We wash curtain-wall towers for property managers, today with people hanging on ropes.
We want a battery-powered robot that climbs the glass and cleans it, while the crew stays on the roof and the ground.

1. Volume is 150 robots a year. Aim for a factory cost below EUR 12,000 each, with no more than EUR 80,000 of tooling for the whole product.
2. It works on facades up to 500 m high, at 10 m/min or faster on plain glass.
3. It scrubs and wipes a strip at least 0.9 m wide, on the way up as well as on the way down.
4. It crosses glazing bars 60 mm wide and 10 mm proud without help.
5. It carries 9 L of water, which must last for a full 500 m drop. There is no supply on the wall, and dirty water must not run down over clean panes.
6. It works for three hours on one charge. One person changes the battery on the roof without tools, so the pack stays below 15 kg.
7. No single failure of power, drive, rope or anchor may let it fall. Each drop has two roof anchors rated at 15 kN. Any rope used must be the 10.5 mm kernmantle to EN 1891 type A that our crews hold. There is no power on the roof.
8. It fits our service lifts and trolleys: at most 1.55 m long and 1.2 m wide, and 80 kg without water. At work it stands no more than 320 mm off the glass, to pass under parked gondolas.
9. It is protected to IP64, and lives with rain, wash water and grit.
10. The operator sees the glass ahead in both directions and can stop the robot from the ground. At the edge of the glass it stops by itself before its running gear leaves the pane.

# The design

**What holds 89 kg on wet glass**

At the brief's limit the robot weighs 80 + 9 = 89 kg, or 873 N. If suction alone held it, tyres with a wet friction of 0.3 would need 2.9 kN of pressing force before any safety factor. Eight cups that pull over 128 mm each give 0.103 m², so that means 28 kPa all the time, and a fall when the power fails. A rope therefore carries the weight. Suction only keeps wheels and cleaning heads on the glass: at 10 kPa a cup pulls 129 N, and eight pull 1.03 kN.

A drum on board would store 500 m of rope, about 34 kg and 43 L, which the mass limit rules out. A roof winch needs power that isn't there. So the robot climbs a hanging rope with a driven sheave of 100 mm pitch diameter, and the tail runs out through the nose. A sprung roller presses the tail into the groove with 540 N. In a plain round groove with 220 degrees of wrap and a wet friction of 0.12, that holds 540 × 0.12 × e^(0.12 × 3.84) = 0.1 kN. A 28 degree wedge raises the effective friction to 0.12 / sin 14° = 0.50, and the same sum gives 1.8 kN. I count on 1.5.

My mass budget is 67 kg dry, but the groups still add up to about 73.7, so I load the hoist with 82.7 kg full: 811 N. The second line (below) drags about 63 N at 500 m, and I allow 100 N for seals and blades. That makes 0.97 kN, or 49 N m at a radius of 50 mm. The 400 W, 80:1 gear motor is rated at 50 N m, with a 120 N m peak. At the full 89 kg it would need 52, so the robot must not grow to its mass limit. A spring brake locks the sheave when power drops, and a centrifugal overspeed brake on its shaft acts if the gears fail.

No brake on the sheave catches a parted rope. A second 10.5 mm line on the other anchor runs slack through a bought centrifugal fall arrester that bites at 0.5 m/s. The worst case is 1 m of line, taken at 30 kN/m, with the parted rope's 333 N tail still in the sheave. Then W = 1.14 kN, the fall is 0.05 m, and F = W + √(W² + 2kWh) = 3.3 kN. I design for 3.5. The arrester hangs from two 6 mm plates, and two 6 mm dowels take their shear into the cheeks. I estimate a peak of about 325 MPa at a screw hole, still to be tested. 6061-T6 would yield there, so both plates are 7075-T6.

**Keeping suction over a bar**

One large skirt is simpler, but it loses everything when its lip leaves the glass. I use eight cups, four to a blower, each with a 7 mm restrictor. An open cup then takes 38 mm² × 112 m/s = 4.3 L/s from a 30 L/s blower, and the others keep an estimated 13 to 15 kPa. Each shoe rocks on a ball-footed stem, travels from −10 to +11 mm, and has a ramped rim that meets a 10 mm bar.

The rope enters 215 mm off the glass, above the centre of mass, so it lifts the tail. The tail cups therefore sit at y = −378, below the lower axle at −318. With that row open I estimate 290 N m of hold against 200. With the two upper rows open it is the nose that may lift, and the margin is only about 1.2.

Four driven wheels of 120 mm steer by speed difference. They carry 258 N each on average, and the rope's couple puts up to 200 / 0.636 / 2 = 157 N more on each upper one. Rolling onto the bar then takes 415 N × 33 mm = 13.7 N m, against 15 rated. With the blowers at their 21 kPa limit it takes 23, against a 30 peak. A 20 mm axle in two 6004 bearings keeps this load out of the gearbox.

**Washing both ways on 9 litres**

A single head would have to turn round at each end of a drop, with two ropes attached. Two heads avoid that. In each, a 70 mm brush turns between two rubber blades, at 500 rpm. A 90 W motor gives 90 / 52 = 1.7 N m there before losses, and I rate it at 1.4. What the brush needs on dirty glass is to be tested.

The jets use 2 L/min, so 9 L would be gone after 54 m. The water must go round: holes at the blade suck it into a duct, a separator drops air and grit, and a 20 micron filter stands in the tank. A 500 m drop sprays 83 L, so no more than about a tenth may be lost.

A screw actuator lifts each head 38 mm over bars. Holding a head on the glass takes 80 N against its springs, with 300 N rated. With the near wheels on a bar the outer blade must sink 10 × 974.5 / 636 = 15.3 mm; the head floats 17. The lift takes 3.8 s, or 0.76 m of travel at full speed, so the robot slows down at bars.

**A hull and covers for 150 a year**

The hull is 5052 sheet, mostly 2 mm, laser-cut with tabs and slots that locate it for welding. A casting this size would need a large tool and thicker walls. Injection moulds for covers about a metre long would swallow the tooling aim, so shell, cover, lids and hoods are vacuum-formed ASA. That asks for drafted walls and generous radii, and the openings are routed afterwards. Only the cup shoes (1,200 a year) and fan rings (300) are injection moulded. Tyres, cup seals and diaphragms are compression moulded, and hinges and rope shroud are printed in PA12. Most rope and wheel parts are turned or milled.

I buy the motors, blowers, arrester, pumps, battery, radio, cameras, sensors and bearings.

The mean load is 730 W, so three hours take 2,190 of the pack's 2,448 Wh. With the blowers always at full speed it is 1,095 W, and nine tenths of the pack last two hours.

All unsealed plugs sit in one gasketed control box. Three 24 mm conduits arch to each head, with slack for the lift: one for the brush motor's cable, one for clean water and one for used water. A stop cuts every drive but leaves suction on.

**Building and reaching it**

The welded hull takes plenums and pipes first, then wheels and outriggers, then the bent tail pipes, which pass between the wheel motors. Lifts, rope unit and heads follow, then pumps, cups, hoses, tray, blowers and looms. Tank, battery and covers close it. A brush drops out after one screw at each end, worn cup seals peel off, and the filter lifts out through the tank's neck.

**Check against the brief**

- Cost and tooling: not costed. Sheet hull, formed covers and few moulds serve them, but quotes for parts, tools and assembly must be added up before release.
- 500 m: missed. My sum leaves the hoist 3% to spare on its rating, and the climbing rope's own tail, which drags in its guide, may use that up. At the second line's 63 N it needs 52 N m. Running that line straight (see "No fall") wins back little more than this, so the hoist must still get a stronger gear motor, sized once all rope drag is measured. It can't be longer than this one, as the control box's lid begins 2 mm behind it. The radio link must also be tried at that range.
- Speed: met on plain glass, 4.0 rad/s × 50 mm = 0.2 m/s, or 12 m/min against 10. The stronger hoist motor must keep this.
- Strip, both ways: met. The blades wipe 1,040 mm, and the brush is 901 mm long against 900, so it may come at most 1 mm short. Belt case and bearings take up its ends, so heads 1,000 mm wide would scrub only 861 mm.
- Bars: to be tested, given the 1.2 margin. An open pane joint also vents the cups over it.
- Water: 9 L carried, met, as the tank holds that up to its neck. Lasting a full drop and run-off are to be tested.
- Three hours: to be tested. It holds on mostly plain glass only. With many bars it nears two, and a 15 kg pack would add only a ninth: may the crew change batteries sooner there? Until that is answered, this need stays open.
- Battery: met, 13.5 kg against 15, with thumb screws under a magnet-held hatch.
- No fall: missed near the ground, and otherwise to be tested by a drop. On 500 m of line the robot comes to rest about 13.5 m lower as the line stretches, and may first dip to twice that, so the ground below stays closed. In the last 27 m it would strike that ground, so the line's foot must be tensioned against a ballast standing there, with about the robot's own 0.8 kN. The line now enters 181 mm off the glass and leaves at 293, so that pull would lift the nose with 0.8 kN × 0.112 m = 90 N m, while a margin of 1.2 on even 290 N m leaves 48. The arrester must therefore rise until the line runs straight over the cover at 294 mm, with its own top at 305; an arrest then pulls farther off the glass, so plates, cheeks and the tail's hold need new sums. Both ropes share the cheeks and their ten M8 screws, so those sums must cover the screws too. Both are the crews' type A rope, and an arrest loads an anchor with about 3.5 + 0.3 (line) + 0.8 (foot) = 4.6 kN, against 15. Plates and rollers need a look after any arrest.
- Size: met by the machine, 1,377 mm long against 1,550, 1,051 across the outrigger discs against 1,200, and 288 high, or 298 on bars, against 320. The ropes' tails lie on the cover and can bulge past 320 mm when little of them hangs below, so passing under a gondola is missed. Guides on the cover must hold both tails down, side by side at 288 + 10.5 = 299 mm, and open by hand, as the tails cross the battery hatch.
- Mass: not shown yet. My 73.7 kg tally lies 6.3 under the 80 allowed, but lacks the stronger motor, raised arrester and tail guides. They must be added, and the robot weighed.
- IP64: to be tested. The hull drains, but wheel and hoist motors, lifts, pumps, valve, battery, radio, cameras and sensors are specified without a protection class, and must be ordered to IP64.
- Sight, stop and edges: to be tested. The arrester narrows the upper camera's view to the left. Edge sensors at y = ±410 leave 92 mm before the wheels. To stop within that takes 0.22 m/s², so the controller brakes at 0.3: the robot stops in 67 mm, and 25 mm are left for the sensors' delay. By then a head already overhangs and may sink 17 mm, so the controller must lift it before backing off. On the way down the tail cups have opened too, which leaves the estimated 290 N m against 200.

The model that follows doesn't have the line's tensioned foot, the raised arrester, the stronger hoist motor or the tail guides yet, and they hold up its release.

design.py (build123d, millimetres) builds the pieces and their assembly, and ends with product, the parts list, where each made piece names the folder of its shop programs. Part 1 of 5:

FILE: design.py
"""Facade cleaning robot. The glass is the plane z = 0; +y runs up the wall."""

import functools
import math
from collections import defaultdict

from build123d import *


def sin(a):
    return math.sin(math.radians(a))


def cos(a):
    return math.cos(math.radians(a))


LENGTH, WIDTH, HEIGHT = 1377, 1040, 288
SIDES = (1, -1)  # right and left, or upper and lower
CORNERS = [(1, 1), (-1, 1), (1, -1), (-1, -1)]
CUT, KEEP = Mode.SUBTRACT, Mode.INTERSECT
PITCH = {3: 0.5, 4: 0.7, 5: 0.8, 6: 1, 8: 1.25}
CLEAR = {3: 3.4, 4: 4.5, 5: 5.5, 6: 6.6, 8: 9}
SUNK = 2.24  # an ISO 10642 head, in diameters
CLINCH_HOLE, STANDOFF_HOLE = 5.4, 4.2  # for M4 self-clinching nuts and M3 standoffs

# Covers. Plans are right halves, as corners (x, y, radius).
RIM_Z, SKIN, BOND, SEAM, DRAFT = 168, 3, 0.2, 2, 3
BLUE = SKIN + BOND  # the blue shell lies this far under the white skin
SPINE_PLAN = [(0, 517, 900), (201, 501, 80), (213, 240, 2000), (213, -240, 2000), (199, -484, 58)]
FLANK_PLAN = [(206, 340, 40), (206, 204, 75), (410, 201, 50), (410, -201, 50), (206, -204, 75), (206, -340, 40)]
COVER_PLAN = [(186, 600, 0), (201, 240, 2000), (201, -170, 2000), (193, -375, 95)]
CROWN_Y, CROWN_R, CROWN_ACROSS, SHOULDER_R = 35, 2900, 1100, 38
TAIL_Y, TAIL_R = -340, 300
FLANK_TOP, FLANK_R, FLANK_ACROSS, FLANK_EDGE_R = (150, 251), 1500, 600, 26
RECESS_X, RECESS_Y, RECESS_Z, RECESS_R, RECESS_EDGE_R, COVE_R = 246, 116, 225, 45, 16, 4
FAN_X, FAN_BOSS_R, FAN_BOSS_Z, FAN_TOP = 322, 73, 236, 254
SCOOP_Y, SCOOP_W, SCOOP_DEPTH, SCOOP_SLOPE = 106, 270, 15, 1.5
PANEL_Y, PANEL_W, PANEL_L, PANEL_DEPTH = -202, 306, 100, 4
SLOT_Y, SLOT_W, SLOT_L = 132, 150, 28
NOSE_SEAM_Y, HATCH_Y, HATCH_W, HATCH_L = 353, -91, 384, 151
HINGE_X, TAB_W, TAB_L, TAB_GAP, HINGE_DROP, HINGE_PIN, HINGE_TAIL = 97, 32, 23, 11, 8, 3, 22
WINDOW_Y, WINDOW = 455, 57
NOSE_NOTCH_X, NOSE_NOTCH_Y, NOSE_NOTCH_Z = 68, 502, 231
LID_RIM = {"nose lid": (NOSE_SEAM_Y, 238, 19), "hatch": (HATCH_Y, 264.2, -2.5)}  # y, z and slope
SHELL_SCREW_Y, SHELL_SCREW_Z = (390, -370), 186
CATCHES = {"nose lid": [(-100, 454), (100, 454)], "hatch": [(-120, -159), (120, -159)]}
OPENS = {"nose lid": 90, "hatch": 85, "cap": 58}
CAP_Y, CAP_D, CAP_HINGE = -408, 100, (-57, 2)
TAIL_SEAMS, TAIL_SEAM_Z = (66, 88), 194.1
NECK_D, NECK_PITCH, NECK_FOOT, NECK_TOP, NECK_DOME, WELL_D, FLAP_SEAT = 60, 6, 198, 222, 206, 76, 87  # an S60 x 6 canister neck stands free in the well under the flap

# Hull
SHEET, PLATE, WASHER = 2, 3, 1.6
FLOOR_Z, DECK_Z, WING_Z, RAIL_TOP = 27, 132, 60, 97
FLOOR_TOP, DECK_TOP, TRAY_TOP, WALL_TOP = FLOOR_Z + SHEET, DECK_Z + PLATE, RAIL_TOP + SHEET, RIM_Z - SHEET
HULL_X, HULL_Y, HULL_R, FLANK_X, FLANK_Y, END_WALL_X, DECK_X, DECK_Y = 196, 476, 35, 405, 198, 150, 338, 514
HULL_PLAN = [(HULL_X, HULL_Y, HULL_R), (HULL_X, FLANK_Y, 75), (FLANK_X, FLANK_Y, 30), (FLANK_X, -FLANK_Y, 30), (HULL_X, -FLANK_Y, 75), (HULL_X, -HULL_Y, HULL_R)]
WING_LINE = [(HULL_X + 1.1, 383), (DECK_X - 3, 470, 4), (DECK_X - 3, DECK_Y - 3, 4), (HULL_X + 5, DECK_Y - 3)]
RAIL_X, RAIL_Y, RAIL_FLANGE, RAIL_SCREW_X = HULL_X - SHEET, 385, 24, 179
RAIL_NUTS = [s * y for y in (47, 127, 280) for s in SIDES]
BEAM_Y, BEAM, BEAM_WALL = 127, 20, 1.5
BULKHEAD_Y, BULKHEAD, BULKHEAD_SCREW_Z = 356, 4, 104
TENON, TENON_PLAY, RAIL_TENONS, END_TENON, DECK_TENON = 20, 0.1, (-180, 0, 180), 40, 130  # tabs and slots locate the sheets for welding

# Wheel drives. Lengths along the axle count from the hull's side.
WHEEL_X, WHEEL_Y, WHEEL_D, WHEEL_W, HUB_D = 276, 318, 120, 44, 104
AXLE_Z, AXLE_D, WHEEL_IN = WHEEL_D / 2, 20, WHEEL_X - WHEEL_W / 2 - HULL_X
MOTOR_FLANGE, MOTOR_SPIGOT, MOTOR_PCD, MOTOR_L, WHEEL_LEAD = 60, 50, 70, 165, 80  # 60 mm servo flange
BLOCK_L, BLOCK_FLANGE, BLOCK_BORE, WHEEL_BEARINGS = 54, 8, 42, (7, 31)  # H7 seats for 6004 bearings
AXLE_KEYS, AXLE_KEY, HUB_L, HUB_POCKET, HUB_WASHER = (-19, 76), (6, 6, 25), 37, (36, 96, 32), 4  # DIN 6885

# Suction. On plain glass the blowers are slowed to 10 kPa (130 N a cup); they run at full speed over bars and joints,
# and then keep 15 kPa (190 N) with one cup of each open, or 13 kPa with two.
CUPS = {"nose": (120, 185), "upper flank": (316, 94), "lower flank": (316, -94), "tail": (100, -378)}  # the rope's moment lifts the tail, so a 60 mm transom opens that row alone
CUP_D, SEAL_W, SEAL_H, FACING = 146, 10, 5, 0.3  # the seal's middle line, its foam and its cloth
SHOE_D, SHOE_SOLE, RAMP_TOP, BALL_Z = 186, 2, 11.5, 11  # only the seal touches the glass; the ramp climbs a 10 mm bar
ROOF_D, CUP_Z, DIAPHRAGM, FOLD_R = 158, 24, 1.2, 64  # the vacuum pulls on the hull inside the fold, which rolls between r 56 and r 72
CLAMP_R, CLAMP_W, CLAMP_T, CLAMP_GAP, CLAMP_BOSS = 74.5, 8, 2.5, 1, 6
CUP_TRAVEL, CUP_TILT = (-10, 11), 4  # down to the glass while the wheels stand on a 10 mm bar, and up onto the bar
GUIDE_D, GUIDE_PILOT, GUIDE_SLIDE, GUIDE_SEAT, GUIDE_TOP, GUIDE_SCREW, STEM_D = 44, 22, 8, 48, 91, 16.5, 16
CUP_SPRING, HEAD_SPRING, PINCH_SPRING = (18.5, 1.1, 4, 43), (15, 1.2, 17, 102), (28, 3.8, 9, 84)  # outside, wire, coils, free length
PIPE_D, PIPE_Z, PIPE_START, PIPE_END = 16, 62, 28, 15
TAIL_PIPE_X, TAIL_PIPE_R, TAIL_PIPE_WALL, UNION_L, UNION_STOP = 16, 40, 1.5, 38, 2  # it runs between the lower wheel motors
PLENUM_TOP, DUCT_D, DUCT_FOOT, VACUUM_Z, BLEED_D, MOULD_WALL = 85, 50, 73, 125, 6, 2.5
FAN_BORE, FAN_SCREW_R, FAN_FOOT_R, SPOKE_ANGLE, SPOKE_Z = 96, 56, 30, 270, 12
GUARD_Z, GUARD_D = FAN_BOSS_Z - SKIN - SHEET, 121  # within the flat of the boss
BLOWER_Z, BLOWER_D, BLOWER_H, BLOWER_SCREW_R, BLOWER_LEAD, EXHAUST_D, JACKET_R = 153, 116, 70, 66, 50, 100, 31
BLADES, BLADE_LINE = 7, [(19, 0), (33, -34), (46.5, -58)]  # radius and angle

# Rope unit
ROPE_D, ROPE_X, SHEAVE_Y, SHEAVE_Z, SHEAVE_R = 10.5, 4, 405, 165, 50
CHEEK_GAP, CHEEK, CHEEK_TOP, ROPE_PLATE = 35, 15, 198, 6
CHEEK_X = {s: ROPE_X + s * (CHEEK_GAP + CHEEK) / 2 for s in SIDES}
CHEEK_FEET, CHEEK_BACK, CHEEK_LID, GEAR_BOLTS = (367, 462), (64, 100), (426, 452), (34, 20)
DOWEL_Y, DOWEL_D, DOWEL_L, DOWEL_DEPTH = 384, 6, 12, 7.5  # two dowels take the arrest of a fall from the rope plate into the cheeks
SHAFT_D, SHAFT_HALF, SHAFT_KEYS, SHAFT_KEY, SHAFT_BEARING = 25, 65, (-49, 0, 49), (8, 7, 25), 52  # 6205 bearings, DIN 6885 keys
PINCH_PIVOT, PINCH_SWING, LEVER_Z, PINCH_SPRING_Y, SEAT_PEG, GRIP_HOLES = (399, 100), (-2.7, 10), 87, 458, 6, (8, 16)
PINCH, PINCH_R, GEARBOX_L, BRAKE_L, ROPE_LEAD_Y = (451.5, 109.5), 18, 68, 34, 275
ROLLER_Y, ROLLERS, ROLLER_H, ROLLER_HOLES = 550, {"Large roller": (-33, 65), "Small roller": (27.5, 38)}, 30, (12, 18, 6)
FAIRLEAD_Y, FAIRLEAD_L, TAIL_ROLLER, TAIL_ROLLER_W, TAIL_ROLLER_BORE = 519.5, 13, (437, 257), 40, 6.2
ROPE_Z, ROPE_BORE, ROPE_DECK = SHEAVE_Z + SHEAVE_R, 13, CHEEK_TOP + ROPE_PLATE
TAIL_KNEE, TAIL_LEAN, TAIL_TUBE_AT, TAIL_TUBE_L, TAIL_TUBE_D, TAIL_BORE = (467, 183), 27, 8.5, 30, 16, 12.5  # the tail leans aside, past the loaded strand
STRIPPER, STRIPPER_R, STRIPPER_TENON, EAR_TENON = 5, 40.8, (449, 455), (435, 443)
SHROUD_R, SHROUD_END, SHROUD_PEGS, SHROUD_PEG_HOLE = 58, 454, [(365, 91), (381, 97)], 6.5
RELEASE_AT, RELEASE_L, RELEASE_TURNS = (15.5, 468), 140, 15

# Safety line. It hangs from a roof anchor of its own, and runs freely through the rope lock under the large roller
LOCK_X, LOCK_L, LOCK_H, LOCK_WHEEL_D = (-41, 20), 34, 22, 28  # across, they count from its bore
LINE_X, LOCK_Y, LOCK_DECK, ARREST = -24, 549, CHEEK_TOP - ROPE_PLATE, 3500  # the lock's place, and its pull in N when it stops a fall
LINE_Z, LINE_EYES = LOCK_DECK - LOCK_H / 2, [LOCK_Y + s * (LOCK_L + FAIRLEAD_L + 1) / 2 for s in SIDES]  # a fairlead before the lock and one behind it
LINE_RISE, LINE_DRIFT, LINE_WINDOW = 49, 13, (21, 25)  # its tail rises through both plates to the tail roller, and drifts to the right
LOCK_BOLTS, NUT_ROOM = [(-56, 458), (-40, 470), (-56, 487), (-58, 521)], 14
PLATE_LEFT, PLATE_WAIST, WAIST_Y = -66, -39, (498, 512)  # both plates narrow where they pass the shell's notch

# Heads
HOOD_W, HOOD_Z, HOOD_TOP, HOOD_SKIN, HOOD_EDGE_R = 172, 38, 158, 2.5, 6
HEAD_Y = (LENGTH - HOOD_W) / 2
WELL_X, WELL_Z, HOOD_MIDDLE_Z, BARREL_R = (98, 250), 112.5, 134, 15
HOOD_SCOOP, HOOD_SCOOP_Z = [(38, 58, 8), (92, 112, 8)], 122  # the floor of the scoop in the middle of the inner side
NOTCH_R, HOOD_SLOT_Y, HOOD_SLOT_W, HOOD_SLOT_L = 11, 41, 28, {1: 104, -1: 126}
HOSES = {"drain": (-362, -304), "feed": (-310, -256), "cable": (362, 303)}  # x on the hood, x on the deck
HOSE_DECK_Y, GROMMET_HOLE, CONDUIT_D = 488, 30, 24
FRAME_X, FRAME_TOP, FRAME_RIB, END_PLATE, DUCT_Y, DUCT_Z, DUCT_TOP = 500, 85, 35, 10, 49.5, 21, 46
SUCTION_AT, SUCTION_LEAN, SUCTION_D = (-51.3, 14), 40, 1.5  # flush with the lower blade; 20 L/min enter at 12 m/s, and coarse grit stays out
FRAME_SCREWS = [(s * y, z) for s in SIDES for y, z in ((FRAME_RIB, 81), (37, 50))]
HOOD_POST, HOOD_POST_X, HOOD_EAR_Y, BLADE_Y = 25, 110, 58, 54
BRUSH_D, BRUSH_X, CORE_D, CORE_WALL, JOURNAL_D, BRUSH_BEARING = 70, 472, 30, 1.5, 12, 28  # 6001 bearings
CORE_END, LAP, LAP_ROOT, LAP_TONGUE, LAP_HOLE, BRUSH_FLOAT = {1: 435, -1: 466}, 16, 3, 8, 6.2, 1.5  # the roller drops out after one screw at each end; the idle bearing floats
BRUSH_BITE = 3  # the glass bends each passing row of bristles back by so much
BRUSH_Z, BELT_SPAN, PULLEY_X, PULLEY_L, PULLEY_D, BRUSH_MOTOR_PCD = BRUSH_D / 2 - BRUSH_BITE, 80, 478, 21, 30.7, 35  # HTD 5M, 20 teeth
BRUSH_SEAL, BRUSH_BEARING_W, SHOULDER_BORE, IDLE_BOSS = (16, 28.1, 7), 8, 21, (36, 9)  # a lip seal stands before each bearing
CASE_X, CASE_WALL, CASE_ROOM, CASE_SCREW_Z = 460, 17, 19.5, (62.5, 71.5)  # the belt's case
TENSION_Y, TENSION = 31, 2.5  # the motor's plate slides so far each way, on two screws beside the pulley
BRACKET_SCREW_X, SET_SCREW_AT = (432, 452), 17.5
SPRAY_D, SPRAY_Z, SPRAY_X, SUCTION_HOLES, SPIGOT_TOP, RISER_TOP, FITTING_L = 8, 75, {1: CASE_X + 4, -1: FRAME_X + 4}, range(-450, 451, 60), 120, 100, 24
JETS, JET_D = range(-435, 406, 60), 0.5  # 2 L/min at 1.5 bar
ARM_X, ARM_W, ARM_SCREW_Z, ARM_SPOT_D, ARM_SPOT_Z, POST_D, POST_L = 184, 24, (47, 75), 14, 193, 8, 100
LIFT, FLOAT, SLEEVE_D, SLEEVE_IN = 38, (-17, 11), 11.5, 24  # a head sinks 15.3 mm while the near wheels stand on a 10 mm bar
ARM_UNDER = WELL_Z + BARREL_R + FLOAT[1] + 1
LIFT_Y, ROD_X, ROD_D, BUSH_D, CARRIAGE_Z, CARRIAGE_W = 496, 110, 12, 18, (31, 91), 30
ACTUATOR_SCREWS, ACTUATOR_LEAD_X, CAMERA_LEAD_X, LEAD_Z, LEAD_HOLE = (-52, -20), -50, 76, 150, 20
CAMERA_X, CAMERA_Z, CAMERA_SCREW = 31, 185, 7  # it looks over the lifted hood, 13 mm above it

# Outriggers. Lengths along the arm count from the flank's edge.
OUTRIGGER_ROOT, OUTRIGGER_ANGLE, OUTRIGGER, OUTRIGGER_WALL, OUTRIGGER_Z = (360, 211), 24, 25, 2.5, 44
TIP_AT, DISC_ASIDE, FORKS, BLOCK_HALF, BLOCK_SCREW = 229, 26, (22, 160), 18, 10
ROOT_AT, ROOT_HALF, ROOT_SCREW, DOUBLER = -46, 24, 16, 6
DISC_D, DISC_H, SENSOR_LEAD_Z = 97, 16, 77

# Water, battery and controller
TANK_X, TANK_Y, TANK_TOP, TANK_WALL, STRAP_Y, STRAP_W, STRAP_GAP, STRAP_SCREW_X = 156, (-449, -166), 240, 3.5, -280, 30, 4, RAIL_SCREW_X  # 9 L to the neck, and 0.8 L of air
PAD_L = {"tank": 260, "separator": 120}
TANK_PORTS, PORT_D, HOSE_Z = {"outlet": (0, CAP_Y), "return": (36, -205), "level": (-131, -362)}, 16, 70
TANK_VENTS = [((60, -200, TANK_TOP), (0, 0, -1)), ((-60, TANK_Y[1], 205), (0, -1, 0))]  # place and way in: one is uppermost on the ground, one on the wall
WATER_UNITS = {"Recovery pump": (-45, 205, 70, 120), "Feed pump": (74, -40, 56, 110), "Spray valve": (22, 190, 50, 50)}  # x, y, width, length
FILTER_D, FILTER_Z, FILTER_SPIGOT = 46, (108, 184), (11.2, 14)  # it stands in the tank on the outlet, and is drawn up through the neck
SEPARATOR_X, SEPARATOR_Y, SEPARATOR_TOP, SEPARATOR_LOW, SEPARATOR_R = (-188, -87), (-76, 66), 88, 47, 7
SEPARATOR_PORTS = {  # place and way in
    "inlet": ((SEPARATOR_X[1], 34, HOSE_Z), (-1, 0, 0)),
    "overflow": ((SEPARATOR_X[1], -10, SEPARATOR_LOW), (-1, 0, 0)),
    "vent": ((SEPARATOR_X[1] - 20, SEPARATOR_Y[1], HOSE_Z), (0, -1, 0)),
    "tap": ((SEPARATOR_X[1] - 20, SEPARATOR_Y[0], SEPARATOR_LOW), (0, 1, 0)),
}
SPOUT_D, SPOUT_WALL, SPOUT_OUT, SPOUT_Z = 12, 1.5, 20, 25  # air and drained water leave under the floor
SPOUTS = {name: (at[0], at[1] - SPOUT_OUT * inward[1]) for name, (at, inward) in SEPARATOR_PORTS.items() if inward[1]}
SEPARATOR_SCREWS = [(-142, y + s * 16) for y, s in zip(SEPARATOR_Y, (-1, 1))]
COLLET, TUBE_STOP, WATER_PORTS = 12, 6, {  # push-in ports: x, the end that each stands on, and its PU tube (10 x 6.5 or 12 x 9)
    "Recovery pump": {"upper": (-22, 1, 12), "lower": (-22, -1, 12), "out": (-58, -1, 12)},
    "Feed pump": {"in": (70, -1, 12), "out": (66, 1, 10)},
    "Spray valve": {"in": (35, -1, 10), "upper": (9, 1, 10), "lower": (9, -1, 10)},
}
BATTERY_FOOT, DOCK, DOCK_SCREW, DOCK_LEAD_Z, GLAND_AT, GLAND_D = 40, (18, 12), 24, 80, (0, 20), 20
BATTERY_Y, BATTERY_X, BATTERY_W, BATTERY_H, BATTERY_LUG_Z, BATTERY_SCREW_X, BATTERY_PEG = -87, 160, 116, 164, 232, 172, 140
BOARD_Y, BOARD_W, BOARD_L, BOARD_Z, BOARD_T = 113, 220, 176, TRAY_TOP + 14, 1.6
BOARD_SCREWS = [(s * x, y) for s in SIDES for x, y in ((62, -82), (68, -26), (68, 28), (62, 82))]
BOX_X, BOX_Y, BOX_RIM, BOX_TOP, BOX_SCREW = 146, 109, 145, 151, (125, 126)  # 34 mm of finger room beside the board
ENTRY_Z, ENTRY_T, ENTRY_SCREW = BOARD_Z + 5.5, 12, (92, 7.5)
PORT_PITCH, PORTS = 14.5, {  # sockets along the board's right and left edges, from the top
    1: ["rope", "upper brush", "upper wheel", "valve", "feed", "upper edge", "fan", "stop", "vacuum", "lower wheel", "lower edge", "lower brush"],
    -1: ["radio", "upper lift", "upper wheel", "recovery", "upper edge", "resistor", "fan", "vacuum", "lower wheel", "lower edge", "level", "lower lift"],
}
INLET, RADIO_AT, RADIO_SCREW, RESISTOR_AT, RESISTOR_SCREW = (0, -14), (0, 140), 37, (-258, 100), 55
STOP_AT, STOP_D, SWITCH_PLATE = (-116, 138), 22, 6


# Sketches and features


def mirrored(half):
    """A whole plan from its right half."""
    return [*half, *[(-x, y, *r) for x, y, *r in half[::-1] if x]]


def outline(corners, plane=Plane.XY, inset=0):
    """A sketch through corners (u, v) or (u, v, radius), drawn in by inset."""
    points = [Vector(c[0], c[1]) for c in corners]
    turn = math.copysign(1, sum(a.cross(b).Z for a, b in zip(points, points[1:] + points[:1])))
    placed = []
    for k, corner in enumerate(corners):
        a, b = (points[k] - points[k - 1]).normalized(), (points[(k + 1) % len(points)] - points[k]).normalized()
        shift = Vector(-a.Y - b.Y, a.X + b.X) * (turn * inset / (1 + a.dot(b)))
        radius = corner[2] - inset * math.copysign(1, turn * a.cross(b).Z) if corner[2:] and corner[2] else 0
        placed.append((points[k] + shift, radius))
    with BuildSketch(plane) as shape:
        Polygon(*[(p.X, p.Y) for p, _ in placed[:: int(turn)]], align=None)
        for point, radius in placed:
            if radius > 0:
                fillet(shape.vertices().sort_by_distance(point)[0], radius)
    return shape.sketch


def oblong(u0, u1, v0, v1, radius=0):
    """The corners of a rectangle."""
    return [(u0, v0, radius), (u1, v0, radius), (u1, v1, radius), (u0, v1, radius)]


def level(z):
    return Plane.XY.offset(z)


def prism(corners, z0, z1, mode=Mode.ADD, plane=Plane.XY, inset=0, taper=0):
    """Feature: an outline extruded from z0 to z1 along the plane's normal."""
    body = extrude(outline(corners, plane.offset(z0), inset), amount=z1 - z0, dir=plane.z_dir, mode=Mode.PRIVATE if taper else mode)
    if taper:
        walls = body.faces().sort_by(Axis(plane.origin, plane.z_dir))[1:-1]
        add(body.solid().draft(walls, plane.offset(z0), taper), mode=mode)


def turned(corners, mode=Mode.ADD, at=(0, 0)):
    """Feature: a section (radius, z) revolved about an upright axis."""
    section = outline([(at[0] + r, *rest) for r, *rest in corners], Plane.XZ.offset(-at[1]))
    return revolve(section, Axis((*at, 0), (0, 0, 1)), mode=mode)


def block(x0, x1, y0, y1, z0, z1, radius=0, mode=Mode.ADD):
    prism(oblong(x0, x1, y0, y1, radius), z0, z1, mode)


def bosses(d, z0, z1, spots=((0, 0),), plane=Plane.XY, mode=Mode.ADD):
    """Feature: round bosses from z0 to z1 along the plane's normal."""
    with Locations(*[plane.location * Pos(u, v, (z0 + z1) / 2) for u, v in spots]):
        Cylinder(d / 2, abs(z1 - z0), mode=mode)


def holes(d, z0, z1, spots=((0, 0),), plane=Plane.XY):
    bosses(d, z0, z1, spots, plane, CUT)


def tapped(d, mouth, end, spots=((0, 0),), plane=Plane.XY):
    """Feature: blind threads, drilled three pitches deeper."""
    holes(d, mouth, end, spots, plane)
    holes(d - PITCH[d], mouth, end + math.copysign(3 * PITCH[d], end - mouth), spots, plane)


def countersunk(d, mouth, end, spots):
    """Feature: clearance holes that take ISO 10642 heads."""
    depth = math.copysign((SUNK * d - CLEAR[d]) / 2, end - mouth)
    for at in spots:
        turned([(0, mouth), (SUNK * d / 2, mouth), (CLEAR[d] / 2, mouth + depth), (CLEAR[d] / 2, end), (0, end)], CUT, at)


def polar(r, angle):
    return r * cos(angle), r * sin(angle)


def ring_of(r, count, start=0):
    return [polar(r, start + 360 * k / count) for k in range(count)]


def hexagon(flats):
    return ring_of(flats / 2 / cos(30), 6)


def grid(u, v, at=(0, 0)):
    """Two or four places, u and v to each side of at."""
    return sorted({(at[0] + a * u, at[1] + b * v) for a, b in CORNERS})


def around(at, spots, angle=0):
    """Places turned by angle and moved to at."""
    return [(at[0] + u * cos(angle) - v * sin(angle), at[1] + u * sin(angle) + v * cos(angle), *r) for u, v, *r in spots]


def slots(length, width, z0, z1, spots=((0, 0),), plane=Plane.XY, mode=CUT):
    """Feature: round-ended slots along the plane's x."""
    with BuildSketch(plane.offset(z0)) as shape:
        with Locations(*spots):
            SlotOverall(length, width)
    extrude(shape.sketch, amount=z1 - z0, mode=mode)


def folded(line, thickness):
    """The section of a bent sheet. line is one face, with the inside radius at each bend; the metal lies to its left."""
    points, near, far = [Vector(p[0], p[1]) for p in line], [], []
    ways = [(b - a).normalized() for a, b in zip(points, points[1:])]
    for corner, point, a, b in zip(line, points, ways[:1] + ways, ways + ways[-1:]):
        other = point + Vector(-a.Y - b.Y, a.X + b.X) * (thickness / (1 + a.dot(b)))
        left = a.cross(b).Z > 0
        near.append((point.X, point.Y, *[r + thickness * left for r in corner[2:]]))
        far.append((other.X, other.Y, *[r + thickness * (not left) for r in corner[2:]]))
    return near + far[::-1]


def tube_section(bore, outside, z0, z1, c=0.3):
    """A ring's section with broken edges."""
    a, b = bore / 2, outside / 2
    return [(a + c, z0), (b - c, z0), (b, z0 + c), (b, z1 - c), (b - c, z1), (a + c, z1), (a, z1 - c), (a, z0 + c)]


# Skin


def crown(y, inset=0):
    """Height and slope of the cover's centre line."""
    lean = (TAIL_Y - CROWN_Y) / CROWN_R
    cy, cz, radius = CROWN_Y, HEIGHT - CROWN_R, CROWN_R
    if y < TAIL_Y:
        cy, cz, radius = TAIL_Y - TAIL_R * lean, cz + (CROWN_R - TAIL_R) * math.sqrt(1 - lean**2), TAIL_R
    slope = math.degrees(math.asin((cy - y) / (radius - inset)))
    return cz + (radius - inset) * cos(slope), slope


def vault(plane, radius, half, depth, inset):
    """A crowned section whose top lies inset under the plane's origin."""
    with BuildSketch(plane) as shape:
        with BuildLine():
            edge = math.sqrt((radius - inset) ** 2 - half**2) - radius
            Bezier((-half, edge), (0, -2 * inset - edge), (half, edge))
            Polyline((half, edge), (half, -depth), (-half, -depth), (-half, edge))
        make_face()
    return shape.sketch


def upper_edges(part, floor):
    """The edges between the upright walls of a body and its crown."""
    walls = [f for f in part.faces() if f.bounding_box().min.Z < floor + 0.1]
    rims = [e for f in walls for e in f.edges()]
    return [e for f in part.faces() if f not in walls for e in f.edges() if e in rims]


def creases(part, *bodies, above):
    """The sharp edges of a part that lie on the skin of all these bodies."""
    def sharp(edge):
        normals = [f.normal_at(edge @ 0.5) for f in part.faces() if edge in f.edges()]
        return normals[0].get_angle(normals[-1]) > 3

    return [e for e in part.edges() if (e @ 0.5).Z > above and all(b.shell().distance_to(e @ 0.5) < 0.01 for b in bodies) and sharp(e)]


@functools.cache
def roof(inset):
    """All that lies under the long crown, which droops at the tail."""
    z, slope = crown(TAIL_Y)
    start = Plane((0, TAIL_Y, z), x_dir=(1, 0, 0), z_dir=(0, -cos(slope), -sin(slope)))
    section = vault(start, CROWN_ACROSS, 240, 230, inset)
    with BuildPart() as body:
        revolve(section, Axis(start.origin - start.y_dir * CROWN_R, (-1, 0, 0)), 20)
        revolve(section, Axis(start.origin - start.y_dir * TAIL_R, (1, 0, 0)), 65)
    return body.part


@functools.cache
def spine(inset):
    """The long body, inset under the white skin."""
    foot = RIM_Z - 40
    with BuildPart() as body:
        prism(mirrored(SPINE_PLAN), foot, HEIGHT + 5, inset=inset - 2, taper=DRAFT)
        add(roof(inset), mode=Mode.INTERSECT)
        fillet(upper_edges(body.part, foot), SHOULDER_R - inset)
    return body.part


@functools.cache
def flank(inset):
    """The right flank with its recess and fan boss, inset under the blue skin."""
    foot, (top_x, top_z) = RIM_Z - 70, FLANK_TOP
    plan = [(100, FLANK_PLAN[0][1], 40), *FLANK_PLAN, (100, FLANK_PLAN[-1][1], 40)]
    start = Plane((top_x - FLANK_R * sin(4), 0, top_z - FLANK_R * (1 - cos(4))), x_dir=(0, 1, 0), z_dir=(cos(4), 0, sin(4)))
    with BuildPart() as body:
        prism(plan, foot, top_z + 5, inset=inset - 3.5, taper=DRAFT)
        revolve(vault(start, FLANK_ACROSS, 360, 200, inset), Axis((top_x, 0, top_z - FLANK_R), (0, 1, 0)), 18, mode=Mode.INTERSECT)
        fillet(upper_edges(body.part, foot), FLANK_EDGE_R - inset)
        add(fan_recess(inset), mode=Mode.SUBTRACT)
        fillet(creases(body.part, fan_recess(inset), above=RIM_Z), RECESS_EDGE_R - inset)
        turned([(0, RECESS_Z - 8), (FAN_BOSS_R + 4 - 1.1 * inset, RECESS_Z - 8), (FAN_BOSS_R - 5 - 0.6 * inset, FAN_BOSS_Z - inset, 12 - inset), (0, FAN_BOSS_Z - inset)], at=(FAN_X, 0))
        fillet(creases(body.part, fan_recess(inset), above=RIM_Z), COVE_R + inset)
    return body.part


def basin(corners, plane, inset, lean, radius, depth=40):
    """What a recess takes away: its floor lies on the plane, and its walls lean outward."""
    grow, spread = inset * math.tan(math.radians(90 - lean) / 2), depth * math.tan(math.radians(lean))
    with BuildPart() as body:
        loft([outline(corners, plane.offset(-inset), -grow), outline(corners, plane.offset(depth - inset), -grow - spread)], ruled=True)
        fillet(body.faces().filter_by(GeomType.PLANE).sort_by(Axis(plane.origin, plane.z_dir))[0].edges(), radius + inset)
    return body.part


def fan_recess(inset):
    return basin(oblong(RECESS_X, 520, -RECESS_Y, RECESS_Y, RECESS_R), level(RECESS_Z), inset, 42, 10)


@functools.cache
def blue_body(inset):
    """Spine and flanks as one body, inset under the blue skin."""
    with BuildPart() as body:
        add(flank(inset))
        mirror(about=Plane.YZ)
        add(spine(BLUE + inset))
        fillet(creases(body.part, spine(BLUE + inset), above=RIM_Z - 30), COVE_R + inset)
    return body.part


def scoop_plane():
    return Plane((0, SCOOP_Y, crown(SCOOP_Y)[0] - SCOOP_DEPTH), x_dir=(1, 0, 0), z_dir=(0, -sin(SCOOP_SLOPE), cos(SCOOP_SLOPE)))


def name_panel(inset):
    """The shallow sunk panel below the hatch."""
    half = [(PANEL_W / 2, PANEL_Y, 16), (PANEL_W / 2 - 6, PANEL_Y - PANEL_L + 22, 45), (0, PANEL_Y - PANEL_L - 8, 420)]
    with BuildPart() as body:
        prism(mirrored(half), 245, 290, inset=8 - inset / cos(30), taper=-30)
        add(roof(PANEL_DEPTH + inset), mode=Mode.SUBTRACT)
    return body.part


@functools.cache
def white_body(inset):
    """The spine with the scoop and the sunk panel, inset under the white skin."""
    scoop = basin(oblong(-SCOOP_W / 2, SCOOP_W / 2, 0, 240, 55), scoop_plane(), inset, 58, 12)
    with BuildPart() as body:
        add(spine(inset))
        for recess, edge_r in ((scoop, 16), (name_panel(inset), 7)):
            add(recess, mode=Mode.SUBTRACT)
            fillet(creases(body.part, recess, spine(inset), above=RIM_Z), edge_r - inset)
    return body.part


@functools.cache
def hood_body(depth):
    """A hood's body, so deep under its skin: two raised ends, two wells with a barrel, and a low middle with a scoop toward +y."""
    half, foot, inset = HOOD_W / 2, HOOD_Z - 20, HOOD_EDGE_R
    across = [(half + 9, foot - 9), (half + 9, 104), (47, HOOD_TOP, 16)]
    along = [(WIDTH / 2 + 12, foot - 9), (WIDTH / 2 + 12, 100), (WIDTH / 2 - 18, HOOD_TOP + 9), (WELL_X[1] + 20, HOOD_TOP + 9), (WELL_X[1], WELL_Z, 8), (WELL_X[0], WELL_Z, 8), (WELL_X[0] - 10, HOOD_MIDDLE_Z, 9)]
    with BuildPart() as body:
        prism(oblong(-WIDTH / 2, WIDTH / 2, -half, half, 22), foot, HOOD_TOP + 5, inset=inset - 1, taper=DRAFT)
        prism(mirrored(across), -WIDTH, WIDTH, Mode.INTERSECT, Plane.YZ, inset)
        prism(mirrored(along), -HOOD_W, HOOD_W, Mode.INTERSECT, Plane.XZ, inset)
        with Locations((0, 0, WELL_Z - 3)):
            Cylinder(BARREL_R + 3 - inset, 2 * WELL_X[1] + 60, rotation=(0, 90, 0))
        for sx, sy in CORNERS:
            add(basin(oblong(sx * 466, sx * 580, sy * 46, sy * 140, 14), level(WELL_Z + 4), inset, 15, 6, 60), mode=Mode.SUBTRACT)
        add(basin(mirrored(HOOD_SCOOP), level(HOOD_SCOOP_Z), inset, 45, 4, 16), mode=Mode.SUBTRACT)
        offset(amount=inset - depth, kind=Kind.ARC)
    return body.part


# Covers


def tabbed(y, tip, wider=0):
    """A seam at y, from right to left, that steps out to tip at both hinges."""
    return [(s * HINGE_X + u * (TAB_W / 2 + wider), v, 5.5) for s in SIDES for u, v in ((1, y), (1, tip), (-1, tip), (-1, y))]


def nose_plan(gap=0):
    y = NOSE_SEAM_Y - gap
    shoulder = [240] if gap else [240, 196, 188, 170]
    return [(240, 620), *[(x, y) for x in shoulder], *tabbed(y, LID_HINGE_Y["nose lid"] - TAB_GAP * bool(gap), gap), *[(-x, y) for x in shoulder[::-1]], (-240, 620)]


def hatch_plan(gap=0):
    x, y0, y1 = HATCH_W / 2 + gap, HATCH_Y - HATCH_L / 2 - gap, HATCH_Y + HATCH_L / 2 + gap
    notch = [(-15, y0, 2), (-15, y0 - 8, 5.5), (15, y0 - 8, 5.5), (15, y0, 2)] if gap else []
    return [(x, y0, 8 + gap), (x, y1, 8 + gap), *tabbed(y1, LID_HINGE_Y["hatch"] + TAB_GAP * bool(gap), gap), (-x, y1, 8 + gap), (-x, y0, 8 + gap), *notch]


LID_HINGE_Y = {"nose lid": NOSE_SEAM_Y - TAB_L, "hatch": HATCH_Y + HATCH_L / 2 + TAB_L}
LID_WAY = {"nose lid": 1, "hatch": -1}
SHELL_OPENINGS = [mirrored([(34, 486, 11), (34, 440, 11), (176, 440, 30), (186, -148, 11)]), oblong(-166, 166, -322, -182, 20)]
NOSE_NOTCH = mirrored([(66, 150), (66, 184, 5), (41, 184, 5), (41, NOSE_NOTCH_Z, 6)])
TAIL_NOTCH = mirrored([(143, 150), (91, 199, 12)])
ROPE_WINDOW = oblong(-WINDOW / 2, WINDOW / 2, WINDOW_Y - WINDOW / 2, WINDOW_Y + WINDOW / 2, 8)
FAN_SCREWS = ring_of(FAN_SCREW_R, 3, SPOKE_ANGLE)


def shell_screw(side, y):
    """The plane on the shell's side wall on which a screw's head bears."""
    (x0, y0, _), (x1, y1, _) = SPINE_PLAN[1:3] if y > 0 else SPINE_PLAN[3:5]
    along = Vector(side * (x0 - x1), y0 - y1).normalized()
    out = Vector(along.Y, -along.X) * side
    inset = BLUE - 2 + (SHELL_SCREW_Z - RIM_Z + 40) * sin(DRAFT) / cos(DRAFT)
    at = Vector(side * (x0 + (x1 - x0) * (y - y0) / (y1 - y0)), y, SHELL_SCREW_Z) - out * inset
    return Plane(at, x_dir=along * side, z_dir=out * cos(DRAFT) + Vector(0, 0, sin(DRAFT)))


def on_crown(x, y, inset):
    """The plane that touches the crown at x, y."""
    at, normal = max(roof(inset).faces().sort_by_distance((x, y, HEIGHT))[0].find_intersection_points(Axis((x, y, 0), (0, 0, 1))), key=lambda hit: hit[0].Z)
    return Plane(at, z_dir=normal)


@functools.cache
def white_skin():
    with BuildPart() as skin:
        add(white_body(0))
        block(-WIDTH, WIDTH, -LENGTH, LENGTH, 0, RIM_Z, mode=CUT)
        add(white_body(SKIN), mode=CUT)
    return skin.part


def make_shell():
    with BuildPart() as shell:
        add(blue_body(0))
        block(-WIDTH, WIDTH, -LENGTH, LENGTH, 0, RIM_Z, mode=CUT)
        add(blue_body(SKIN), mode=CUT)
        for opening in SHELL_OPENINGS:
            prism(opening, RIM_Z, HEIGHT, CUT)
        holes(FAN_BORE, RIM_Z, HEIGHT, grid(FAN_X, 0))
        holes(CLEAR[5], RIM_Z, HEIGHT, [p for at in grid(FAN_X, 0) for p in around(at, FAN_SCREWS)])
        holes(WELL_D + 4, RIM_Z, HEIGHT, [(0, CAP_Y)])
        holes(10, RIM_Z, HEIGHT, CATCHES["nose lid"] + CATCHES["hatch"])
        prism(NOSE_NOTCH, -530, -480, CUT, Plane.XZ)
        prism(TAIL_NOTCH, 440, 500, CUT, Plane.XZ)
        for side in SIDES:
            for y in SHELL_SCREW_Y:
                holes(CLEAR[5], -5, 5, plane=shell_screw(side, y))
    return shell.part


def make_top_cover():
    with BuildPart() as cover:
        add(white_skin())
        prism(mirrored(COVER_PLAN), 0, HEIGHT + 5, KEEP)
        prism(nose_plan(SEAM), 0, HEIGHT + 5, CUT)
        prism(hatch_plan(SEAM), 0, HEIGHT + 5, CUT)
        slots(SLOT_W, SLOT_L, RIM_Z, HEIGHT, [(0, SLOT_Y)])
        holes(CAP_D + 4, RIM_Z, HEIGHT, [(0, CAP_Y)])
    return cover.part


def lid_rim(lid):
    """The plane in which a lid's rim lies. Its edges are cut square to it."""
    y, z, tilt = LID_RIM[lid]
    return Plane((0, y, z), x_dir=(1, 0, 0), z_dir=(0, sin(tilt), cos(tilt)))


def over_rim(lid, corners):
    """A plan on the white skin, as seen square to a lid's rim."""
    def seen(x, y):
        hits = spine(SKIN).find_intersection_points(Axis((x, y, 0), (0, 0, 1)))
        return round(lid_rim(lid).to_local_coords(Vector(0, y, max([at.Z + SKIN / 2 for at, _ in hits] or LID_RIM[lid][1:2]))).Y, 1)

    return [(x, seen(x, y), *r) for x, y, *r in corners]


def lid_notch():
    top = round(lid_rim("nose lid").to_local_coords(Vector(0, NOSE_NOTCH_Y, NOSE_NOTCH_Z)).Y)
    return oblong(-NOSE_NOTCH_X, NOSE_NOTCH_X, top, top + 32, 5.5)


def make_lid(lid):
    """It lies on its rim."""
    with BuildPart() as panel:
        add(lid_rim(lid).to_local_coords(white_skin()))
        prism(over_rim(lid, hatch_plan() if lid == "hatch" else nose_plan()), 0, HEIGHT, KEEP)
        if lid == "nose lid":
            prism(over_rim(lid, ROPE_WINDOW), 0, HEIGHT, CUT)
            prism(lid_notch(), 0, HEIGHT, CUT)
    return panel.part


def make_radio_window():
    with BuildPart() as window:
        slots(SLOT_W + 10, SLOT_L + 10, 0, SHEET, mode=Mode.ADD)
    return window.part


def hinge_axis(lid):
    y = LID_HINGE_Y[lid]
    return y, round(on_crown(HINGE_X, y, 0).origin.Z - HINGE_DROP, 1)


def make_hinge_leaf(lid, moving):
    """A bar that is bonded under a lid (with two eyes) or under the cover (with two forks). Each eye's tail stops on its fork's bridge"""
    (y, z), way = hinge_axis(lid), LID_WAY[lid]
    near, far = (TAB_L + 2, TAB_L + 12) if moving else (-TAB_GAP - 3, -TAB_GAP - 17)
    bridge = around((0, 0), [(9 - HINGE_TAIL, -18), (-HINGE_TAIL, -18), (-HINGE_TAIL, -11), (9 - HINGE_TAIL, -11)], OPENS[lid])
    eye = [(-HINGE_TAIL, -11, 1), (12, -11), (far, -6), (far, 9), (1, 9), (1, 3.5), (-3.5, 3.5, 3), (-3.5, -2, 2), (-HINGE_TAIL, -2, 1)]
    prong = [(far, 9), (near, 9), (near, -1.5), (-3.2, -1.5), (-3.2, 3.2, 3), (3.5, 3.2, 3), *bridge[:3], (far, -8)]
    with BuildPart() as leaf:
        block(-HINGE_X - 18, HINGE_X + 18, y + way * near, y + way * far, z - 6, z + 16)
        add(roof(BLUE + 5), mode=CUT)
        for side in SIDES:
            for shape, x0, x1 in [(eye, -8, 8)] if moving else [(prong, -15, -8.4), (prong, 8.4, 15), (bridge, -8.4, 8.4)]:
                prism([(y + way * u, z + v, *r) for u, v, *r in shape], side * HINGE_X + x0, side * HINGE_X + x1, plane=Plane.YZ)
        add(roof(BLUE), mode=KEEP)
        holes(HINGE_PIN + (0.3 if moving else 0.1), -HULL_X, HULL_X, [(y, z)], Plane.YZ)
    return leaf.part


def cap_plane():
    """The filler's mouth."""
    z, slope = crown(CAP_Y, BLUE)
    return Plane((0, CAP_Y, z + 7), x_dir=(1, 0, 0), z_dir=(0, -sin(slope), cos(slope)))


def make_filler_collar():
    mouth, (y, z) = cap_plane(), CAP_HINGE
    side_view = Plane(mouth.origin, x_dir=mouth.y_dir, z_dir=mouth.x_dir)
    with BuildPart() as pilot:
        bosses(WELL_D + 3.4, RIM_Z, HEIGHT, [(0, CAP_Y)])
        add(roof(BLUE + SKIN), mode=CUT)
    with BuildPart() as collar:
        bosses(CAP_D - 4, -16, 0, plane=mouth)
        for x0, x1 in ((-27, -14.4), (14.4, 27)):
            prism([(y - 5, -8), (y + 22, -8), (y + 22, 0), (y + 5, 0), (y + 5, z + 5, 4), (y - 5, z + 5, 4)], x0, x1, plane=side_view)
        prism(oblong(y - 5, y + 14, -8, -4), -15, 15, plane=side_view)  # the open cap stops here
        add(roof(SKIN), mode=CUT)
        add(pilot.part)
        holes(CAP_D - 4, 0, 60, plane=mouth)
        holes(2 * CAP_D, 8, 80, plane=mouth)
        holes(WELL_D, RIM_Z, HEIGHT + 1, [(0, CAP_Y)])
        holes(FLAP_SEAT, -5.5, 1, plane=mouth)
        holes(HINGE_PIN + 0.1, -30, 30, [CAP_HINGE], side_view)
    return collar.part


def make_filler_cap():
    """A weather flap over the tank's screw cap."""
    (y, z), r, root = CAP_HINGE, FLAP_SEAT / 2 - 0.5, FLAP_SEAT / 2 - 1.55
    with BuildPart() as cap:
        turned([(0, 4), (r - 4, 4), (r - 4, -5), (r, -5), (r, -4.2), (root, -4.2), (root, -1.4), (r, -1.4), (r, 0), (CAP_D / 2, 0), (CAP_D / 2, 7, 4), (0, 7)])
        prism([(-20, 40), (20, 40), (16, 64, 8), (-16, 64, 8)], 2, 6.5)  # thumb tab
        prism([(y - 8, z + 1), (y - 4, z + 1), (y - 4, z - 4, 3.5), (y + 4, z - 4, 2), (y + 4, 0.5), (y + 14, 0.5), (y + 14, 6.5), (y - 8, 6.5, 1)], -14, 14, plane=Plane.YZ)
        holes(HINGE_PIN + 0.3, -20, 20, [CAP_HINGE], Plane.YZ)
    return cap.part


def hood_notches(end):
    """Where the arms and the rope rollers pass the inner side of the upper (1) or lower (-1) hood."""
    half, reach = (HOOD_SLOT_L[end] / 2, HOOD_SLOT_Y - HOOD_SLOT_W / 2) if end > 0 else (24, HOOD_SLOT_Y)
    return [(s * ARM_X - half, s * ARM_X + half, reach) for s in SIDES] + [(-70, 70, 20)] * (end > 0)


def hood_slots(end):
    return [(x, y) for x, y in grid(ARM_X, HOOD_SLOT_Y) if end < 0 or y > 0]


HOOD_SCREWS = grid(HOOD_POST_X, FRAME_RIB), grid(FRAME_X + END_PLATE / 2, HOOD_EAR_Y)


def make_hood(end):
    turn = (0, 0, 90 + 90 * end)
    with BuildPart() as hood:
        add(hood_body(0), turn)
        block(-WIDTH, WIDTH, -HOOD_W, HOOD_W, 0, HOOD_Z, mode=CUT)
        add(hood_body(HOOD_SKIN), turn, mode=CUT)
        slots(HOOD_SLOT_L[end], HOOD_SLOT_W, HOOD_Z, HOOD_TOP, hood_slots(end))
        for x0, x1, reach in hood_notches(end):
            block(x0, x1, -end * reach, -end * HOOD_W, 0, HOOD_TOP, NOTCH_R, CUT)
        holes(GROMMET_HOLE, HOOD_Z, HOOD_TOP, [(x, 0) for x, _ in HOSES.values()])
        holes(CLEAR[4] + 0.5, HOOD_Z, HOOD_TOP, HOOD_SCREWS[0] + HOOD_SCREWS[1])
    return hood.part


def make_tail_cover():
    """Stands on the lower deck, over the lift and the camera."""
    front = mirrored([(123, DECK_TOP), (123, 166, 4), (92, 195, 6), (66, 195, 2), (62, 198, 2)])
    room = mirrored([(120.5, DECK_TOP - 1), (120.5, 165), (91, 192.5), (65, 192.5), (61, 195.5)])
    with BuildPart() as cover:
        prism(front, HULL_Y - 12, DECK_Y, plane=Plane.XZ)
        prism(room, HULL_Y - 13, DECK_Y - 2, CUT, Plane.XZ)
        for side in SIDES:
            block(side * 98, side * 122, -DECK_Y + 1, -HULL_Y - 4, DECK_TOP, DECK_TOP + PLATE)
            for x in TAIL_SEAMS:
                block(side * x - SEAM / 2, side * x + SEAM / 2, -DECK_Y, 0, TAIL_SEAM_Z, HEIGHT, mode=CUT)
        block(-END_WALL_X, END_WALL_X, -HULL_Y - 0.5, 0, 0, RIM_Z, mode=CUT)
        holes(CLEAR[6], DECK_Z, RIM_Z, grid(ROD_X, 0, (0, -LIFT_Y)))
        holes(13, DECK_TOP + PLATE, HEIGHT, grid(ROD_X, 0, (0, -LIFT_Y)))
        holes(20, DECK_Y - 3, DECK_Y, [(CAMERA_X, CAMERA_Z)], Plane.XZ)
    return cover.part

# Hull


def from_fan(side, x, y):
    """The direction from a side's fan to a place, which is given as on the right."""
    return math.degrees(math.atan2(y, side * (x - FAN_X)))


def cups():
    """Each suction cup, by side and row: its place, and the direction in which its pipe arrives."""
    return {(s, row): ((s * x, y), 90 - 90 * s if row == "tail" else from_fan(s, x, y)) for row, (x, y) in CUPS.items() for s in SIDES}


def outrigger(sx, sy):
    """An outrigger's root, and the direction of its arm."""
    return (sx * OUTRIGGER_ROOT[0], sy * OUTRIGGER_ROOT[1]), sy * (90 - sx * OUTRIGGER_ANGLE)


ROOT_SCREWS = grid(ROOT_SCREW, 0, (ROOT_AT, 0))


def unit_feet(name):
    x, _, width, length = WATER_UNITS[name]
    return [(s * math.copysign(width / 2 - 20, x), s * (length / 2 - 10)) for s in SIDES]


def unit_screws(name):
    return around(WATER_UNITS[name][:2], unit_feet(name))


def motor_holes(x0, x1, play=0):
    """Feature: the pattern of two wheel drives; with play, as slots along the hull."""
    axles = grid(WHEEL_Y, 0, (0, AXLE_Z))
    for d, spots in ((MOTOR_SPIGOT + 0.3, axles), (CLEAR[5], [p for at in axles for p in around(at, MOTOR_SCREWS)])):
        if play:
            slots(d + 2 * play, d + 0.7, x0, x1, spots, Plane.YZ)
        else:
            holes(d, x0, x1, spots, Plane.YZ)


def tenons(places, v0, v1, z0, z1, plane=Plane.XY, mode=Mode.ADD):
    """Feature: tabs at places along the plane's x, or the slots that take them."""
    for u in places:
        prism(oblong(u - TENON / 2, u + TENON / 2, v0, v1), z0, z1, mode, plane, -TENON_PLAY * (mode == CUT))


MOTOR_SCREWS = ring_of(MOTOR_PCD / 2, 4, 45)
LENGTHWISE = Plane.YX  # along y, across x, and downward
HOSE_WINDOW, HOSE_WINDOW_AT = oblong(-20, 20, -28, 28, 8), (416, 94)


def make_floor():
    with BuildPart() as floor:
        prism(mirrored(HULL_PLAN), 0, SHEET)
        for sx, sy in CORNERS:
            block(sx * ROD_X - 22, sx * ROD_X + 22, sy * (HULL_Y - 20), sy * DECK_Y, 0, SHEET, 10)
            root, angle = outrigger(sx, sy)
            holes(14, 0, SHEET, around(root, ROOT_SCREWS, angle))
        for s in SIDES:
            tenons(RAIL_TENONS, s * (RAIL_X - SHEET), s * RAIL_X, -SHEET, 0, LENGTHWISE, CUT)
            tenons([0], s * (FLANK_X - SHEET), s * FLANK_X, -SHEET, 0, LENGTHWISE, CUT)
            tenons([-END_TENON, END_TENON], s * (HULL_Y - SHEET), s * HULL_Y, 0, SHEET, mode=CUT)
        tenons([-DECK_TENON, DECK_TENON], BULKHEAD_Y - BULKHEAD, BULKHEAD_Y, 0, SHEET, mode=CUT)
        holes(GUIDE_PILOT + 0.4, 0, SHEET, grid(*CUPS["upper flank"]))
        for at, angle in (cups()[s, row] for s in SIDES for row in ("nose", "tail")):  # each far guide slides onto its pipe, to the end of its slot
            slots(GUIDE_PILOT + 0.4 + GUIDE_SLIDE, GUIDE_PILOT + 0.4, 0, SHEET, [(GUIDE_SLIDE / 2, 0)], Plane((*at, 0), x_dir=(*polar(1, angle), 0), z_dir=(0, 0, 1)))
        holes(CLEAR[4], 0, SHEET, [p for at, angle in cups().values() for p in around(at, grid(0, GUIDE_SCREW), angle)] + [p for name in WATER_UNITS for p in unit_screws(name)] + SEPARATOR_SCREWS)
        holes(SPOUT_D + 2, 0, SHEET, SPOUTS.values())
        holes(4.8, 0, SHEET, [p for s in SIDES for p in around((s * FAN_X, 0), grid(FAN_FOOT_R, 0))])
        holes(CLEAR[6], 0, SHEET, grid(ROD_X, LIFT_Y))
        holes(CLEAR[8], 0, SHEET, [(x, y) for x in CHEEK_X.values() for y in CHEEK_FEET])
        holes(SEAT_PEG, 0, SHEET, [(ROPE_X, PINCH_SPRING_Y)])
        holes(6, 0, SHEET, grid(60, 0, (0, 8 - HULL_Y)))  # drains
    return floor.part


def make_side_wall(switch):
    line = [(x, y, r - SHEET * (abs(y) != FLANK_Y or x != HULL_X)) for x, y, r in HULL_PLAN[::-1]]
    with BuildPart() as wall:
        prism(folded([(END_WALL_X, -HULL_Y), *line, (END_WALL_X, HULL_Y)], SHEET), FLOOR_TOP, WALL_TOP)
        tenons([0], FLANK_X - SHEET, FLANK_X, -FLOOR_TOP, -FLOOR_Z, LENGTHWISE)
        motor_holes(RAIL_X, HULL_X, play=2)  # the straight rail alone locates the drives
        for end in SIDES:
            prism(around((end * HOSE_WINDOW_AT[0], HOSE_WINDOW_AT[1]), HOSE_WINDOW), RAIL_X, HULL_X, CUT, Plane.YZ)
        prism([(338, FLOOR_Z), (369, FLOOR_Z), (369, 80, 4), (338, 80, 4)], -FLANK_Y, FLANK_Y, CUT, Plane.XZ)  # outriggers
        if switch:
            holes(STOP_D + 0.3, FLANK_X - SHEET, FLANK_X, [STOP_AT], Plane.YZ)
    return wall.part


def make_window_grommet():
    with BuildPart() as grommet:
        prism(HOSE_WINDOW, -SHEET, 0)
        for z in (-SHEET - 1.5, 0):
            prism(HOSE_WINDOW, z, z + 1.5, inset=-2.5)
        prism(HOSE_WINDOW, -5, 5, CUT, inset=1.5)
    return grommet.part


def make_end_wall(nose):
    with BuildPart() as wall:
        block(-END_WALL_X, END_WALL_X, FLOOR_TOP, WALL_TOP, 0, SHEET)
        tenons([-END_TENON, END_TENON], FLOOR_Z, FLOOR_TOP, 0, SHEET)
        tenons([-DECK_TENON, DECK_TENON], DECK_Z, DECK_TOP, 0, SHEET, mode=CUT)
        holes(LEAD_HOLE, 0, SHEET, [(ACTUATOR_LEAD_X, LEAD_Z), (CAMERA_LEAD_X, LEAD_Z)])
        if nose:
            holes(CLEAR[8], 0, SHEET, [(x, z) for x in CHEEK_X.values() for z in CHEEK_BACK])
    return wall.part


def make_bulkhead():
    """Stands behind the rope unit. With the end wall, it takes the rope's moment on edge to the hull's sides"""
    x = RAIL_X - SHEET - 0.1
    with BuildPart() as bulkhead:
        prism(mirrored([(x, FLOOR_TOP), (x, 80), (60, BULKHEAD_SCREW_Z + 16, 20)]), 0, BULKHEAD)
        tenons([-DECK_TENON, DECK_TENON], FLOOR_Z, FLOOR_TOP, 0, BULKHEAD)
        block(ROPE_X - 22, ROPE_X + 22, HOSE_Z - 14, HOSE_Z + 14, 0, BULKHEAD, 12, CUT)
        holes(CLEAR[8], 0, BULKHEAD, [(x, BULKHEAD_SCREW_Z) for x in CHEEK_X.values()])
        holes(10, 0, BULKHEAD, grid(175, 0, (0, FLOOR_TOP)))  # drains
    return bulkhead.part


def make_rail():
    pipe_y = CUPS["nose"][1] * (FAN_X - RAIL_X + SHEET / 2) / (FAN_X - CUPS["nose"][0])
    with BuildPart() as rail:
        prism(folded([(RAIL_X, FLOOR_TOP), (RAIL_X, RAIL_TOP, SHEET), (RAIL_X - RAIL_FLANGE, RAIL_TOP)], SHEET), -RAIL_Y, RAIL_Y, plane=Plane.XZ)
        motor_holes(RAIL_X - SHEET, RAIL_X)
        tenons(RAIL_TENONS, RAIL_X - SHEET, RAIL_X, -FLOOR_TOP, -FLOOR_Z, LENGTHWISE)
        slots(29, PIPE_D + 2, RAIL_X - SHEET, RAIL_X, grid(pipe_y, 0, (0, PIPE_Z)), Plane.YZ)
        for end in SIDES:
            prism(oblong(end * BEAM_Y - BEAM / 2 - 0.15, end * BEAM_Y + BEAM / 2 + 0.15, FLOOR_Z, FLOOR_TOP + BEAM + 0.15), RAIL_X - SHEET, RAIL_X, CUT, Plane.YZ)
        holes(CLINCH_HOLE, RAIL_TOP - SHEET, RAIL_TOP, [(RAIL_SCREW_X, y) for y in RAIL_NUTS])
    return rail.part


def make_cross_beam():
    with BuildPart() as beam:
        for half, mode in ((BEAM / 2, Mode.ADD), (BEAM / 2 - BEAM_WALL, CUT)):
            prism(oblong(-half, half, -half, half), 2.5 - FLANK_X, FLANK_X - 2.5, mode, Plane.YZ)
    return beam.part


ROOT_LUGS = [(318, 204.9, 10), (345, 226, 18), (368, 204.4)], [(368, -204.4), (350, -216, 18), (322, -204.9, 10)]  # over the outriggers' roots
RIM_PLAN = [(68, 513), (203, 502, 80), (214, 206, 73), *ROOT_LUGS[0], (411, 204, 42), (411, -204, 42), *ROOT_LUGS[1], (214, -206, 73), (200, -484, 52), (125, -484)]


def make_rim():
    """Half of the dark ledge on which the shell stands."""
    inner = [(125, -466), (188, -466, 25), (188, -188, 85), (395, -188, 30), (395, 188, 30), (188, 188, 85), (188, 466, 25), (112, 466), (112, 474), (68, 474)]
    with BuildPart() as rim:
        prism(RIM_PLAN + inner, 0, SHEET)
        holes(12, 0, SHEET, [(ROD_X, LIFT_Y)])
    return rim.part


def make_shell_tab():
    """Around its nut's axis; its foot is welded on the rim."""
    drop = (SHELL_SCREW_Z - RIM_Z - SKIN * sin(DRAFT)) / cos(DRAFT)
    with BuildPart() as tab:
        prism(folded([(-drop + 15 * sin(DRAFT), -15 * cos(DRAFT)), (-drop, 0, SHEET), (8, 0)][::-1], SHEET), -10, 10, plane=Plane.YZ)
        holes(CLINCH_HOLE, -SHEET, 0)
    return tab.part


def make_deck():
    half = [(DECK_X, DECK_Y, 4), (DECK_X, 468, 10), (221, 395, 8), (221, 371, 2), (229, 364, 4), (221, 357, 2), (221, 351, 3), (261, 319, 24), (HULL_X, 275), (HULL_X, HULL_Y, HULL_R)]
    with BuildPart() as deck:
        prism(mirrored(half), 0, PLATE)
        tenons([-DECK_TENON, DECK_TENON], HULL_Y - SHEET, HULL_Y, 0, PLATE)
        holes(GROMMET_HOLE, 0, PLATE, [(x, HOSE_DECK_Y) for _, x in HOSES.values()])
        holes(CLEAR[6], 0, PLATE, grid(ROD_X, 0, (0, LIFT_Y)))
        holes(16.3, 0, PLATE, [(0, LIFT_Y)])
        holes(CLEAR[4], 0, PLATE, [(x, LIFT_Y) for x in ACTUATOR_SCREWS] + grid(CAMERA_SCREW, 0, (CAMERA_X, LIFT_Y)))
    return deck.part


def make_wing_wall():
    with BuildPart() as wall:
        prism(folded(WING_LINE, SHEET), 0, DECK_Z - WING_Z - SHEET)
    return wall.part


def make_wing_floor():
    with BuildPart() as floor:
        prism([(HULL_X, WING_LINE[0][1] - 0.7), *[(x, y, r + SHEET) for x, y, r in WING_LINE[1:3]], WING_LINE[3], (WING_LINE[3][0], HULL_Y), (HULL_X, HULL_Y - 5)], 0, SHEET)
    return floor.part


TRAY_SCREWS = [(s * RAIL_SCREW_X, y) for s in SIDES for y in RAIL_NUTS if y != -STRAP_Y]
BOX_SCREWS = grid(*BOX_SCREW, (0, BOARD_Y))
RESISTOR_SCREWS, DOCK_SCREWS = grid(0, RESISTOR_SCREW, RESISTOR_AT), grid(0, DOCK_SCREW, (0, BATTERY_Y))
ENTRY_SCREWS = grid(*ENTRY_SCREW, (0, ENTRY_Z))


def make_tray():
    """The control box's floor; it also carries the braking resistor, the battery and the tank"""
    upper, lower = [(192, 250, 6), (192, 186, 6)], [(232, -160, 8), (186, -186, 8), (186, -325, 6), (164, -325, 6), (164, -440, 8)]
    right, left = [*upper, (232, 186, 8), *lower], [*upper, (286, 186, 8), (286, 33, 8), (232, 33, 8), *lower]
    windows = [(-90, 90, -262, -180), (-146, 146, -428, -335), *[(s * x0, s * x1, *ys) for s in SIDES for x0, x1, *ys in ((28, 125, -137, -36), (134, 169, -262, -160))]]
    with BuildPart() as tray:
        prism(right + [(-x, y, r) for x, y, r in left[::-1]], 0, SHEET)
        for window in windows:
            block(*window, 0, SHEET, 10, CUT)
        block(-DOCK[0] - 1, DOCK[0] + 1, BATTERY_Y - DOCK[1] - 1, BATTERY_Y + DOCK[1] + 1, 0, SHEET, 3, CUT)
        holes(CLEAR[4], 0, SHEET, TRAY_SCREWS)
        holes(CLINCH_HOLE, 0, SHEET, BOX_SCREWS + RESISTOR_SCREWS + DOCK_SCREWS)
        holes(STANDOFF_HOLE, 0, SHEET, around((0, BOARD_Y), BOARD_SCREWS))
        holes(GLAND_D + 0.3, 0, SHEET, [GLAND_AT])
        holes(12.5, 0, SHEET, grid(BATTERY_PEG, 0, (0, BATTERY_Y)))
    return tray.part
